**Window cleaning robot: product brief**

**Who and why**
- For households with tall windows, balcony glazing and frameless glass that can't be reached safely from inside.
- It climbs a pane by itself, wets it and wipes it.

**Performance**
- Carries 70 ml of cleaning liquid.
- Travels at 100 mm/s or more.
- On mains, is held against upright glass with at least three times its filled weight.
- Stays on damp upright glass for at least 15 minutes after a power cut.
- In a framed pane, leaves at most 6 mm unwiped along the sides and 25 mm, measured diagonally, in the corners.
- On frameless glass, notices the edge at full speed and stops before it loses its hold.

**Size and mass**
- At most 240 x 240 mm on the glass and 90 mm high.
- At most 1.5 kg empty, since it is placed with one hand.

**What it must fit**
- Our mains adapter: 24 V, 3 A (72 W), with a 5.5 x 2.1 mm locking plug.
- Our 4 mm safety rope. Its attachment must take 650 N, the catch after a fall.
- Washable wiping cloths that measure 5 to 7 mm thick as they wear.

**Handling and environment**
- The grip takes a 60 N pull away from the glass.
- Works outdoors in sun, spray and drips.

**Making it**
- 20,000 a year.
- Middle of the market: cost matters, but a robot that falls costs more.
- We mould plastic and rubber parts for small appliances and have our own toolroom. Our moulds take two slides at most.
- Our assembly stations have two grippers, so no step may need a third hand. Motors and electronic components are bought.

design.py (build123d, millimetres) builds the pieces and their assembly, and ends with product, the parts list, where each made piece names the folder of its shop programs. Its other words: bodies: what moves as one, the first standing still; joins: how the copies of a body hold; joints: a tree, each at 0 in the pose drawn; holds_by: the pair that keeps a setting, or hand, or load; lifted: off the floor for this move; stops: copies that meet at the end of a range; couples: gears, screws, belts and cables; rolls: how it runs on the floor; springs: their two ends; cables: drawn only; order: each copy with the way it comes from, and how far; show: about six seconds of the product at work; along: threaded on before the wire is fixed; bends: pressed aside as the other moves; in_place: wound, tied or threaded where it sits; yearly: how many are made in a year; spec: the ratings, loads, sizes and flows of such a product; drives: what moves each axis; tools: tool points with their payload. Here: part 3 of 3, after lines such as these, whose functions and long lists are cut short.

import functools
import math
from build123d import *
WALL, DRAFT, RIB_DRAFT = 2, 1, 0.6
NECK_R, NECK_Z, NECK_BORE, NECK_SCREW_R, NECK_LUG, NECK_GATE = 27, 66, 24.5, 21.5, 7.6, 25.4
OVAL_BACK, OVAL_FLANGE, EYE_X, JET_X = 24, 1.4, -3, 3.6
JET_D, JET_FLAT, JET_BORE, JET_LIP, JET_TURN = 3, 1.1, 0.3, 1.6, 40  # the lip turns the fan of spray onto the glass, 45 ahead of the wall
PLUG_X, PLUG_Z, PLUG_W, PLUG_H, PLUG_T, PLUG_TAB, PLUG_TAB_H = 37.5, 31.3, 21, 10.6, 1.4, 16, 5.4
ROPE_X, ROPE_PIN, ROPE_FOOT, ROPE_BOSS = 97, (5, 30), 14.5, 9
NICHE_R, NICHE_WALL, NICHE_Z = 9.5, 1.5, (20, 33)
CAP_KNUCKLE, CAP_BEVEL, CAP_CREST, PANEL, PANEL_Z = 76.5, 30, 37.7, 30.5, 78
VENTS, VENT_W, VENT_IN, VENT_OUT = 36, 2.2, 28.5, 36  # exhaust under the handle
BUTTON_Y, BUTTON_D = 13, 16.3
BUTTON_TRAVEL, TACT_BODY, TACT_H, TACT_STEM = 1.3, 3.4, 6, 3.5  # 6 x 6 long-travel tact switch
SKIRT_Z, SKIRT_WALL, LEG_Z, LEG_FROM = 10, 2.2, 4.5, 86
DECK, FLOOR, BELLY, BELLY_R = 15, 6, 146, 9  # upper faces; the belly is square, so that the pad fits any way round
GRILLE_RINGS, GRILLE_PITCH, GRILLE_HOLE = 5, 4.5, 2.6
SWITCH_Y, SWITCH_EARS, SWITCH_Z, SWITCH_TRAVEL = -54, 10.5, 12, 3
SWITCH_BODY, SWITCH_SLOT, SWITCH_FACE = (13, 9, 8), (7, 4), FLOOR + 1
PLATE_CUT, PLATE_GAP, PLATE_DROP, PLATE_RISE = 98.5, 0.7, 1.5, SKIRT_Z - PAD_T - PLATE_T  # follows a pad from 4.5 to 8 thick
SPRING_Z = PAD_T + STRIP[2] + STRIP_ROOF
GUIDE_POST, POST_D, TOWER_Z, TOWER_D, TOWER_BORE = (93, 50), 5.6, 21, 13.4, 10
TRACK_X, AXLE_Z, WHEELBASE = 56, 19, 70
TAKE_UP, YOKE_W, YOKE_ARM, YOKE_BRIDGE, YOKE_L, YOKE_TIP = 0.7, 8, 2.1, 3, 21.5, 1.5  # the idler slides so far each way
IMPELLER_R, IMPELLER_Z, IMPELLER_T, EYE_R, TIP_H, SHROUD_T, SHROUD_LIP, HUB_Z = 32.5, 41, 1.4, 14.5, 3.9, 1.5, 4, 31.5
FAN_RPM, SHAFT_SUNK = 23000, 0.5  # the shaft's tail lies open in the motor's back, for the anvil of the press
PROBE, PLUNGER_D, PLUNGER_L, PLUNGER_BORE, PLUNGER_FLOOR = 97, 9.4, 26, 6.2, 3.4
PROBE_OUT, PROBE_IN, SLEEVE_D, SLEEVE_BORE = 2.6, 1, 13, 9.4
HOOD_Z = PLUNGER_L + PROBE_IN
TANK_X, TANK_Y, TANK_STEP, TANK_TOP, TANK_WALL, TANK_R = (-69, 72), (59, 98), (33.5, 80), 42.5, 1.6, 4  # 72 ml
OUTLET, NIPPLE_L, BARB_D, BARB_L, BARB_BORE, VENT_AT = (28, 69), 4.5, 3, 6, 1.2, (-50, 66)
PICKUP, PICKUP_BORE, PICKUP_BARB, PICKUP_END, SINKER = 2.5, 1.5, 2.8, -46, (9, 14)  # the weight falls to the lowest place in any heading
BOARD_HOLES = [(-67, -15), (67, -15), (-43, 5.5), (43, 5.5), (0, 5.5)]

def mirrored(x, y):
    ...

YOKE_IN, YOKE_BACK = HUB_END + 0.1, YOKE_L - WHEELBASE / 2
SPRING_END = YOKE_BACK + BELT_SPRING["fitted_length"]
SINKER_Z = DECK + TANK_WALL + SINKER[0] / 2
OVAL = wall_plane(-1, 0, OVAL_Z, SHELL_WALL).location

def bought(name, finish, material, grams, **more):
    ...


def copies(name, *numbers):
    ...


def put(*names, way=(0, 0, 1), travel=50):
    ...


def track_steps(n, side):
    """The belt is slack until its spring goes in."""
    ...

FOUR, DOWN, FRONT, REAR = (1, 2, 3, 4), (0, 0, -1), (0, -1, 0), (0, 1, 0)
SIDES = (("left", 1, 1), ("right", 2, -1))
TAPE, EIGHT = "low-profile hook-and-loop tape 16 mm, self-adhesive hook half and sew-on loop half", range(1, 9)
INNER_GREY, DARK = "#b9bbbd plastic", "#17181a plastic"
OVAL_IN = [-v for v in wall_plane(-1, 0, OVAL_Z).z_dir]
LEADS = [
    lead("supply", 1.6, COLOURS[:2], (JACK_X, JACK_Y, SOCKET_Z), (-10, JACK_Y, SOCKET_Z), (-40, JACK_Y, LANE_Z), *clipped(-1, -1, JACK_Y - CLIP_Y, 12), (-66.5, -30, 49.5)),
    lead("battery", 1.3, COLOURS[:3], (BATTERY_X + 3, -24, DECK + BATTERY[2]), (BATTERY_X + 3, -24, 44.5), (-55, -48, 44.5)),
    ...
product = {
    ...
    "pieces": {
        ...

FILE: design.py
        "Pick-up tube": bought("silicone hose 1.5 x 2.5", "clear", "silicone", 0.4, tube=PICKUP, flexible=True),
        "Pick-up weight": bought("pick-up weight 9 x 14 with filter mesh and barb", "stainless steel", "stainless steel 304", 6.4),
        "Pressure sensor": bought("gauge pressure sensor XGZP6859D, -10 kPa, 3.3 V", DARK, "PPS-GF40", 0.3),
        "Vent patch": bought("self-adhesive vent membrane 7 mm", "white plastic", "fabric", 0.01),
        "Hook strip": bought(TAPE, "#55565a fabric", "fabric", 0.3),
        "Loop strip": bought(TAPE, "#a9a9ad fabric", "fabric", 0.2),
        "Pad hem": bought("overlock hem of polyester thread", "#6d6b6c fabric", "fabric", 3),  # the thread is bought; its stitches are one band
        "Supply socket": bought("twist-lock DC socket 5.5 x 2.1, 5 A", "blackened steel", "brass", 3, threads=[{"male": True, "d": 8, "pitch": 1, "from": [0, 0, 0], "to": [0, 0, -8]}]),
        "Socket nut": {"bought": "ISO4035 M8x1"},
        "Motor screw": {"bought": "ISO10642 M3x6"},  # with a locking patch
        "Plate screw": bought("washer-head thread-forming screw 2.9 x 9.5", "zinc steel", "steel", 1, threads=[{"male": True, "d": 2.9, "pitch": -1.3, "from": [0, 0, 0], "to": [0, 0, -9.5]}]),
        **{f"{name} screw": {"bought": "TAPPING 2.9x9.5"} for name in ("Case", "Lug", "Hood", "Tank", "Board", "Handle", "Shell")},
        "Fan screw": {"bought": "TAPPING 2.9x13"},
        **{f"{name} screw": {"bought": "TAPPING 2.2x6.5"} for name in ("Small", "Button board", "Pump")},
    },
    "bodies": {
        "frame": ["Chassis-1"],
        **{f"{name} pulley": [f"Drive pulley-{n}", f"Pulley flange-{2 * n - 1}", f"Gearmotor shaft-{n}"] for name, n, _ in SIDES},
        **{f"{name} idler": [f"Idler pulley-{n}", f"Pulley flange-{2 * n}", *copies("Idler bush", 2 * n - 1, 2 * n)] for name, n, _ in SIDES},
        **{f"{name} yoke": [f"Idler yoke-{n}", f"Idler pin-{n}"] for name, n, _ in SIDES},
        "impeller": ["Impeller-1", "Impeller shroud-1", "Fan motor shaft-1"],
        "pad plate": ["Pad plate-1", "Plate seal-1", "Cleaning pad-1", "Pad hem-1", *copies("Hook strip", *EIGHT), *copies("Loop strip", *EIGHT), *copies("Plate screw", *FOUR)],
        **{f"probe {n}": [f"Probe plunger-{n}"] for n in FOUR},
        "button": ["Power button-1", "Tact switch plunger-1"],
        "switch knob": ["Battery switch knob-1"],
    },
    # The welds are ultrasonic; the trim ring is set in solvent cement. Hook and loop halves count as one bought tape, though the pad peels off there
    "joins": [
        ["Trim ring-1", "Top shell-1", "glue"], ["Front window-1", "Top shell-1", "glue"], ["Light guide-1", "Handle cap-1", "glue"],
        ["Infrared sensor-1", "Top window-1", "glue"], ["Infrared sensor-2", "Front window-1", "glue"], ["Spray jet-1", "Front window-1", "glue"],
        ["Tact switch-1", "Button board-1", "solder"], ["Power button-1", "Tact switch plunger-1", "press"],
        ["Filler plug-1", "Water tank-1", "press"], ["Water tank-1", "Tank base-1", "weld"], ["Vent patch-1", "Water tank-1", "glue"],
        ["Filler plug-1", "Top shell-1", "snap"], ["Filler gasket-1", "Water tank-1", "glue"], ["Pick-up tube-1", "Water tank-1", "press"], ["Pick-up weight-1", "Pick-up tube-1", "press"],
        ["Suction hose-1", "Water tank-1", "press"], ["Suction hose-1", "Spray pump-1", "press"], ["Jet hose-1", "Spray pump-1", "press"], ["Jet hose-1", "Spray jet-1", "press"],
        ["Pressure sensor-1", "Main board-1", "solder"], ["Pressure hose-1", "Pressure sensor-1", "press"], ["Pressure hose-1", "Chassis-1", "press"],
        ["Battery-1", "Chassis-1", "snap"], ["Rope pin-1", "Chassis-1", "press"],
        ["Impeller-1", "Impeller shroud-1", "weld"], ["Impeller-1", "Fan motor shaft-1", "press"], ["Fan gasket-1", "Fan bowl-1", "press"],
        ["Plate seal-1", "Pad plate-1", "press"], ["Switch gasket-1", "Chassis-1", "glue"], ["Pad hem-1", "Cleaning pad-1", "sew"],
        *[[name, "Pad plate-1", "glue"] for name in copies("Hook strip", *EIGHT)],
        *[[name, "Cleaning pad-1", "sew"] for name in copies("Loop strip", *EIGHT)],
        *[[f"Optical switch-{n}", f"Corner board-{n}", "solder"] for n in FOUR],
        *[[f"Idler bush-{n}", f"Idler pulley-{(n + 1) // 2}", "press"] for n in FOUR],
        *[join for n in (1, 2) for join in ([f"Drive pulley-{n}", f"Gearmotor shaft-{n}", "press"], [f"Track belt-{n}", f"Belt cord-{n}", "overmould"],
                                           [f"Pulley flange-{2 * n - 1}", f"Drive pulley-{n}", "snap"], [f"Pulley flange-{2 * n}", f"Idler pulley-{n}", "snap"],
                                           [f"Track gasket-{n}", "Chassis-1", "glue"], [f"Cable clip-{n}", f"Track cover-{n}", "glue"])],
    ],
    "joints": [
        *[joint for name, n, side in SIDES for joint in (
            {"name": f"{name} drive", "type": "hinge", "on": "frame", "moves": f"{name} pulley", "at": [side * TRACK_X, side * WHEELBASE / 2, AXLE_Z], "axis": [1, 0, 0]},
            {"name": f"{name} take-up", "type": "slide", "on": "frame", "moves": f"{name} yoke", "at": [side * TRACK_X, -side * WHEELBASE / 2, AXLE_Z], "axis": [0, -side, 0],
             "range": [-TAKE_UP, TAKE_UP], "holds_by": [f"Track belt-{n}", f"Idler pulley-{n}"]},
            {"name": f"{name} idler", "type": "hinge", "on": f"{name} yoke", "moves": f"{name} idler", "at": [side * TRACK_X, -side * WHEELBASE / 2, AXLE_Z], "axis": [1, 0, 0]})],
        {"name": "fan", "type": "hinge", "on": "frame", "moves": "impeller", "at": [0, 0, IMPELLER_Z], "axis": [0, 0, 1]},
        {"name": "pad float", "type": "slide", "on": "frame", "moves": "pad plate", "at": [*GUIDE_POST, TOWER_Z], "axis": [0, 0, 1], "range": [-PLATE_DROP, PLATE_RISE], "lifted": True},
        *[{"name": f"probe {n}", "type": "slide", "on": "frame", "moves": f"probe {n}", "at": [x, y, SKIRT_Z], "axis": [0, 0, 1], "range": [-PROBE_OUT, PROBE_IN], "lifted": True}
          for n, (x, y) in enumerate(mirrored(PROBE, PROBE), 1)],
        {"name": "power button", "type": "slide", "on": "frame", "moves": "button", "at": [0, BUTTON_Y, PANEL_Z], "axis": [0, 0, 1], "range": [-BUTTON_TRAVEL, 0], "holds_by": ["Tact switch-1", "Tact switch plunger-1"]},
        {"name": "battery switch", "type": "slide", "on": "frame", "moves": "switch knob", "at": [0, SWITCH_Y, SWITCH_FACE], "axis": [1, 0, 0], "range": [-SWITCH_TRAVEL, 0], "holds_by": ["Battery switch-1", "Battery switch knob-1"]},
    ],
    "stops": [
        {"joint": "pad float", "at": -PLATE_DROP, "between": ["Plate screw-1", "Chassis-1"]}, {"joint": "pad float", "at": PLATE_RISE, "between": ["Pad plate-1", "Chassis-1"]},
        *[stop for n in FOUR for stop in ({"joint": f"probe {n}", "at": -PROBE_OUT, "between": [f"Probe plunger-{n}", "Chassis-1"]}, {"joint": f"probe {n}", "at": PROBE_IN, "between": [f"Probe plunger-{n}", f"Probe hood-{n}"]})],
        *[{"joint": f"{name} take-up", "at": end, "between": [f"Idler pin-{n}", f"Track housing-{n}"]} for name, n, _ in SIDES for end in (-TAKE_UP, TAKE_UP)],
        {"joint": "power button", "at": 0, "between": ["Power button-1", "Handle cap-1"]}, {"joint": "power button", "at": -BUTTON_TRAVEL, "between": ["Tact switch plunger-1", "Tact switch-1"]},
        *[{"joint": "battery switch", "at": end, "between": ["Battery switch knob-1", "Battery switch-1"]} for end in (-SWITCH_TRAVEL, 0)],
    ],
    "couples": [{"follows": f"{name} idler", "drive": f"{name} drive", "between": [f"Idler pulley-{n}", f"Drive pulley-{n}"], "belt": f"Track belt-{n}"} for name, n, _ in SIDES],
    "rolls": {"along": FRONT, "wheels": [[f"{name} drive", f"Drive pulley-{n}"] for name, n, _ in SIDES]},
    "bends": [["Plate seal-1", "Chassis-1"], *[[f"{band}-{n}", f"Idler pulley-{n}"] for n in (1, 2) for band in ("Track belt", "Belt cord")]],
    "springs": [
        *[{"copy": f"Plate spring-{n}", "from": ["frame", [x, y, TOWER_Z - WALL]], "to": ["pad plate", [x, y, SPRING_Z]]} for n, (x, y) in enumerate(mirrored(*GUIDE_POST), 1)],
        *[{"copy": f"Belt spring-{n}", "from": ["frame", [side * TRACK_X, side * SPRING_END, AXLE_Z]], "to": [f"{name} yoke", [side * TRACK_X, side * YOKE_BACK, AXLE_Z]]} for name, n, side in SIDES],
        *[{"copy": f"Probe spring-{n}", "from": ["frame", [x, y, HOOD_Z]], "to": [f"probe {n}", [x, y, PLUNGER_FLOOR]]} for n, (x, y) in enumerate(mirrored(PROBE, PROBE), 1)],
    ],
    # A pulley takes up 100 mm of belt a turn: 72 rpm are 120 mm/s. The impeller's rim runs at up to 78 m/s; the controller sets it for 2500 Pa.
    # Out to the middle of the pad that is 77 N: 12 on the pad, 3 on the probes and 62 on the tracks. Climbing asks 22 N, or 0.25 N m of each drive.
    "drives": [*[{"joint": f"{name} drive", "by": [f"Gearmotor-{n}", f"Gearmotor shaft-{n}"], "rated": 0.35, "peak": 0.6, "speed": 432, "brake": False} for name, n, _ in SIDES],
               {"joint": "fan", "by": ["Fan motor-1", "Fan motor shaft-1"], "rated": 0.018, "peak": 0.025, "speed": FAN_RPM * 6, "brake": False}],
    # It carries no tool but its pad: the payload is the liquid in the tank
    "tools": [{"on": "Tank base-1", "at": [PLUG_X, TANK_STEP[1], DECK + TANK_WALL], "payload_kg": 0.07}],
    # Rails: 24 V 3 A from the adapter through the socket, a 4 A fuse and a diode each to
    #   ADAPTER: the charger, 16.8 V 0.25 A, which ends the charge by itself and runs only while the controller finds the pack's thermistor in range ("battery")
    #   VSYS, 24 V; when the adapter fails, 20 V stepped up from the 14.8 V battery through "switch" and a 3 A fuse: the fan with its own driver, 2.1 A
    #     ("fan", with speed setting and signal); the 3.3 V converter; and through a 1.5 A fuse, so that no fault of theirs stops the fan,
    #   VDRIVE: both gearmotors, 0.25 A rated and limited to 0.4 A, on DRV8870 bridges ("left drive", "right drive", with their two-channel encoders); the pump, 0.1 A, on a MOSFET ("pump")
    #   +3V3, 0.5 A: controller, radio, tilt and pressure sensors, the optical switches ("corner 1" to "corner 4"), both infrared sensors ("front eye", "rear eye"), key, lamps and buzzer ("button")
    # The key stops the drives; only a long press stops the fan, which holds the robot on the glass. No motor has a brake: a stopped track is held at its encoder's count, on the battery too, with 0.05 A.
    # On the battery the fan is set to 23 W (1490 Pa, 46 N), and logic, alarm and tracks take 1 W. Of the pack's 8.9 Wh, 92% can be drawn and 93% of that passes the converter: 19 minutes.
    # Each lead ends in a keyed plug, which isn't drawn; adapter, rope and remote control are left out
    "cables": [wire for wires in LEADS for wire in wires],
    "order": [
        *[step for _, n, side in SIDES for step in track_steps(n, side)],
        {"group": "impeller", "steps": [{"put": ["Impeller-1"]}, put("Impeller shroud-1", way=DOWN, travel=15)]},  # welded, reamed, then balanced to G6.3 by milling its bead
        # The impeller is pressed on against an anvil at the shaft's tail, so that the motor's bearings take none of the force.
        {"group": "fan", "steps": [{"put": ["Motor plate-1"]}, put("Fan motor-1", "Fan motor shaft-1", travel=25), put(*copies("Motor screw", 5, 6, 7), way=DOWN, travel=20),
                                   put("@impeller", way=DOWN, travel=20), put("Fan bowl-1", way=DOWN, travel=25), put("Fan gasket-1", way=DOWN, travel=15), put("Fan cover-1", travel=30)]},
        *[{"group": f"corner board {n}", "steps": [{"put": [f"Corner board-{n}"]}, put(f"Optical switch-{n}", way=DOWN, travel=10)]} for n in FOUR],
        # One gripper holds a hood with its board down on the spring, while the other drives the screw.
        *[{"group": f"hood {n}", "steps": [{"put": [f"Probe hood-{n}"]}, put(f"@corner board {n}", travel=10)]} for n in FOUR],
        {"group": "pad plate", "steps": [{"put": ["Pad plate-1"]}, put(*copies("Hook strip", *EIGHT), way=DOWN, travel=10), put("Plate seal-1", travel=20), put(*copies("Plate spring", *FOUR), travel=20)]},
        {"group": "main board", "steps": [{"put": ["Main board-1"]}, put("Pressure sensor-1", travel=12)]},
        {"group": "pick-up", "steps": [{"put": ["Pick-up tube-1"]}, put("Pick-up weight-1", way=(-1, 0, 0), travel=10)]},
        {"group": "tank", "steps": [{"put": ["Water tank-1"]}, put("@pick-up", way=DOWN, travel=30), put("Tank base-1", way=DOWN, travel=15), put("Vent patch-1", travel=10), put("Filler gasket-1", way=REAR, travel=10)]},
        {"group": "socket", "steps": [{"put": ["Socket holder-1"]}, put("Supply socket-1", way=REAR, travel=25), put("Socket nut-1", way=FRONT, travel=15)]},
        {"group": "button board", "steps": [{"put": ["Button board-1"]}, put("Tact switch-1", "Tact switch plunger-1", travel=10), put("Power button-1", travel=10)]},
        {"group": "cap", "steps": [{"put": ["Handle cap-1"]}, put("Light guide-1", travel=12), put("@button board", way=DOWN, travel=15),
                                   put(*copies("Button board screw", 1, 2), way=DOWN, travel=12)]},
        {"group": "top window", "steps": [{"put": ["Top window-1"]}, put("Infrared sensor-1", way=DOWN, travel=10)]},
        {"group": "front window", "steps": [{"put": ["Front window-1"]}, put("Spray jet-1", "Infrared sensor-2", way=OVAL_IN, travel=12)]},
        {"group": "shell", "steps": [{"put": ["Top shell-1"]}, put("Trim ring-1", travel=12), put("@top window", way=DOWN, travel=50), put(*copies("Small screw", 3, 4), way=DOWN),
                                     {"put": ["@front window"], "path": [[10 * v for v in OVAL_IN], [0, 0, -30]]},
                                     put("Handle cup-1", travel=12), put("@cap", travel=15), put(*copies("Handle screw", *FOUR), way=DOWN, travel=60), {"put": ["Jet hose-1"], "in_place": "threaded"}]},
        {"group": "pad", "steps": [{"put": ["Cleaning pad-1"]}, {"put": ["Pad hem-1"], "in_place": "threaded"}, put(*copies("Loop strip", *EIGHT), travel=10)]},  # the hem is sewn on
        {"put": ["Chassis-1"]}, put("Rope pin-1"),
        put(*copies("Track gasket", 1, 2)), put("@track 1"), put("@track 2"), put(*copies("Lug screw", *EIGHT)),
        put("Switch gasket-1"), put("Battery switch-1", "Battery switch knob-1"), put(*copies("Small screw", 1, 2)),
        put("@fan"), put(*copies("Fan screw", *FOUR)),

        put(*copies("Probe plunger", *FOUR)), put(*copies("Probe spring", *FOUR)), *[step for n in FOUR for step in (put(f"@hood {n}"), put(f"Hood screw-{n}"))],
        put("@pad plate", way=DOWN, travel=30), put(*copies("Plate screw", *FOUR)),
        # The hoses are bent into place and pushed onto their barbs
        put("@tank"), put(*copies("Tank screw", 1, 2)), put("@socket"), put("Spray pump-1"), put(*copies("Pump screw", 1, 2)), {"put": ["Suction hose-1"], "in_place": "threaded"},
        put("@main board"), put(*copies("Board screw", *range(1, len(BOARD_HOLES) + 1))), {"put": ["Pressure hose-1"], "in_place": "threaded"}, put("Battery-1"),
        # With the shell held 60 up, its one plug goes into the main board and its hose onto the pump, both through the open side.
        put("@shell", travel=60), put(*copies("Shell screw", *FOUR), way=DOWN, travel=45),
        put("Filler plug-1", way=REAR, travel=15), put("@pad", way=DOWN, travel=15),
    ],
    "show": [{"move": {"power button": -BUTTON_TRAVEL}, "seconds": 0.3}, {"move": {"power button": 0, "fan": 720}, "light": True, "seconds": 0.7},
             {"move": {"roll": 240, "fan": 4320}, "seconds": 2.2, "steady": True}, {"move": {"roll": 0, "fan": 7920}, "seconds": 2.2, "steady": True}],
    "spec": {"size": [215, 215, 80], "grams": 1300, "volts": 24, "watts": 72,
             "flows": [{"of": "air", "bar": 0.025, "in": [GRILLE_PITCH, 0, FLOOR - 1], "out": [VENT_IN + 2, 0, NECK_Z + 1], "bore": 2},
                       {"of": "water", "bar": 0.5, "in": [PICKUP_END - SINKER[1] + 1, OUTLET[1], SINKER_Z], "out": list((OVAL * Pos(JET_X, 0)).position), "bore": JET_BORE}],
             # The safety rope catching a fall as long as itself, and a hand pulling against the suction.
             "loads": [{"on": "Rope pin-1", "newtons": 650, "way": [1, 0, 0], "at": [ROPE_X, 0, sum(NICHE_Z) / 2]}, {"on": "Handle cup-1", "newtons": 60, "way": [0, 0, 1]}]},
}
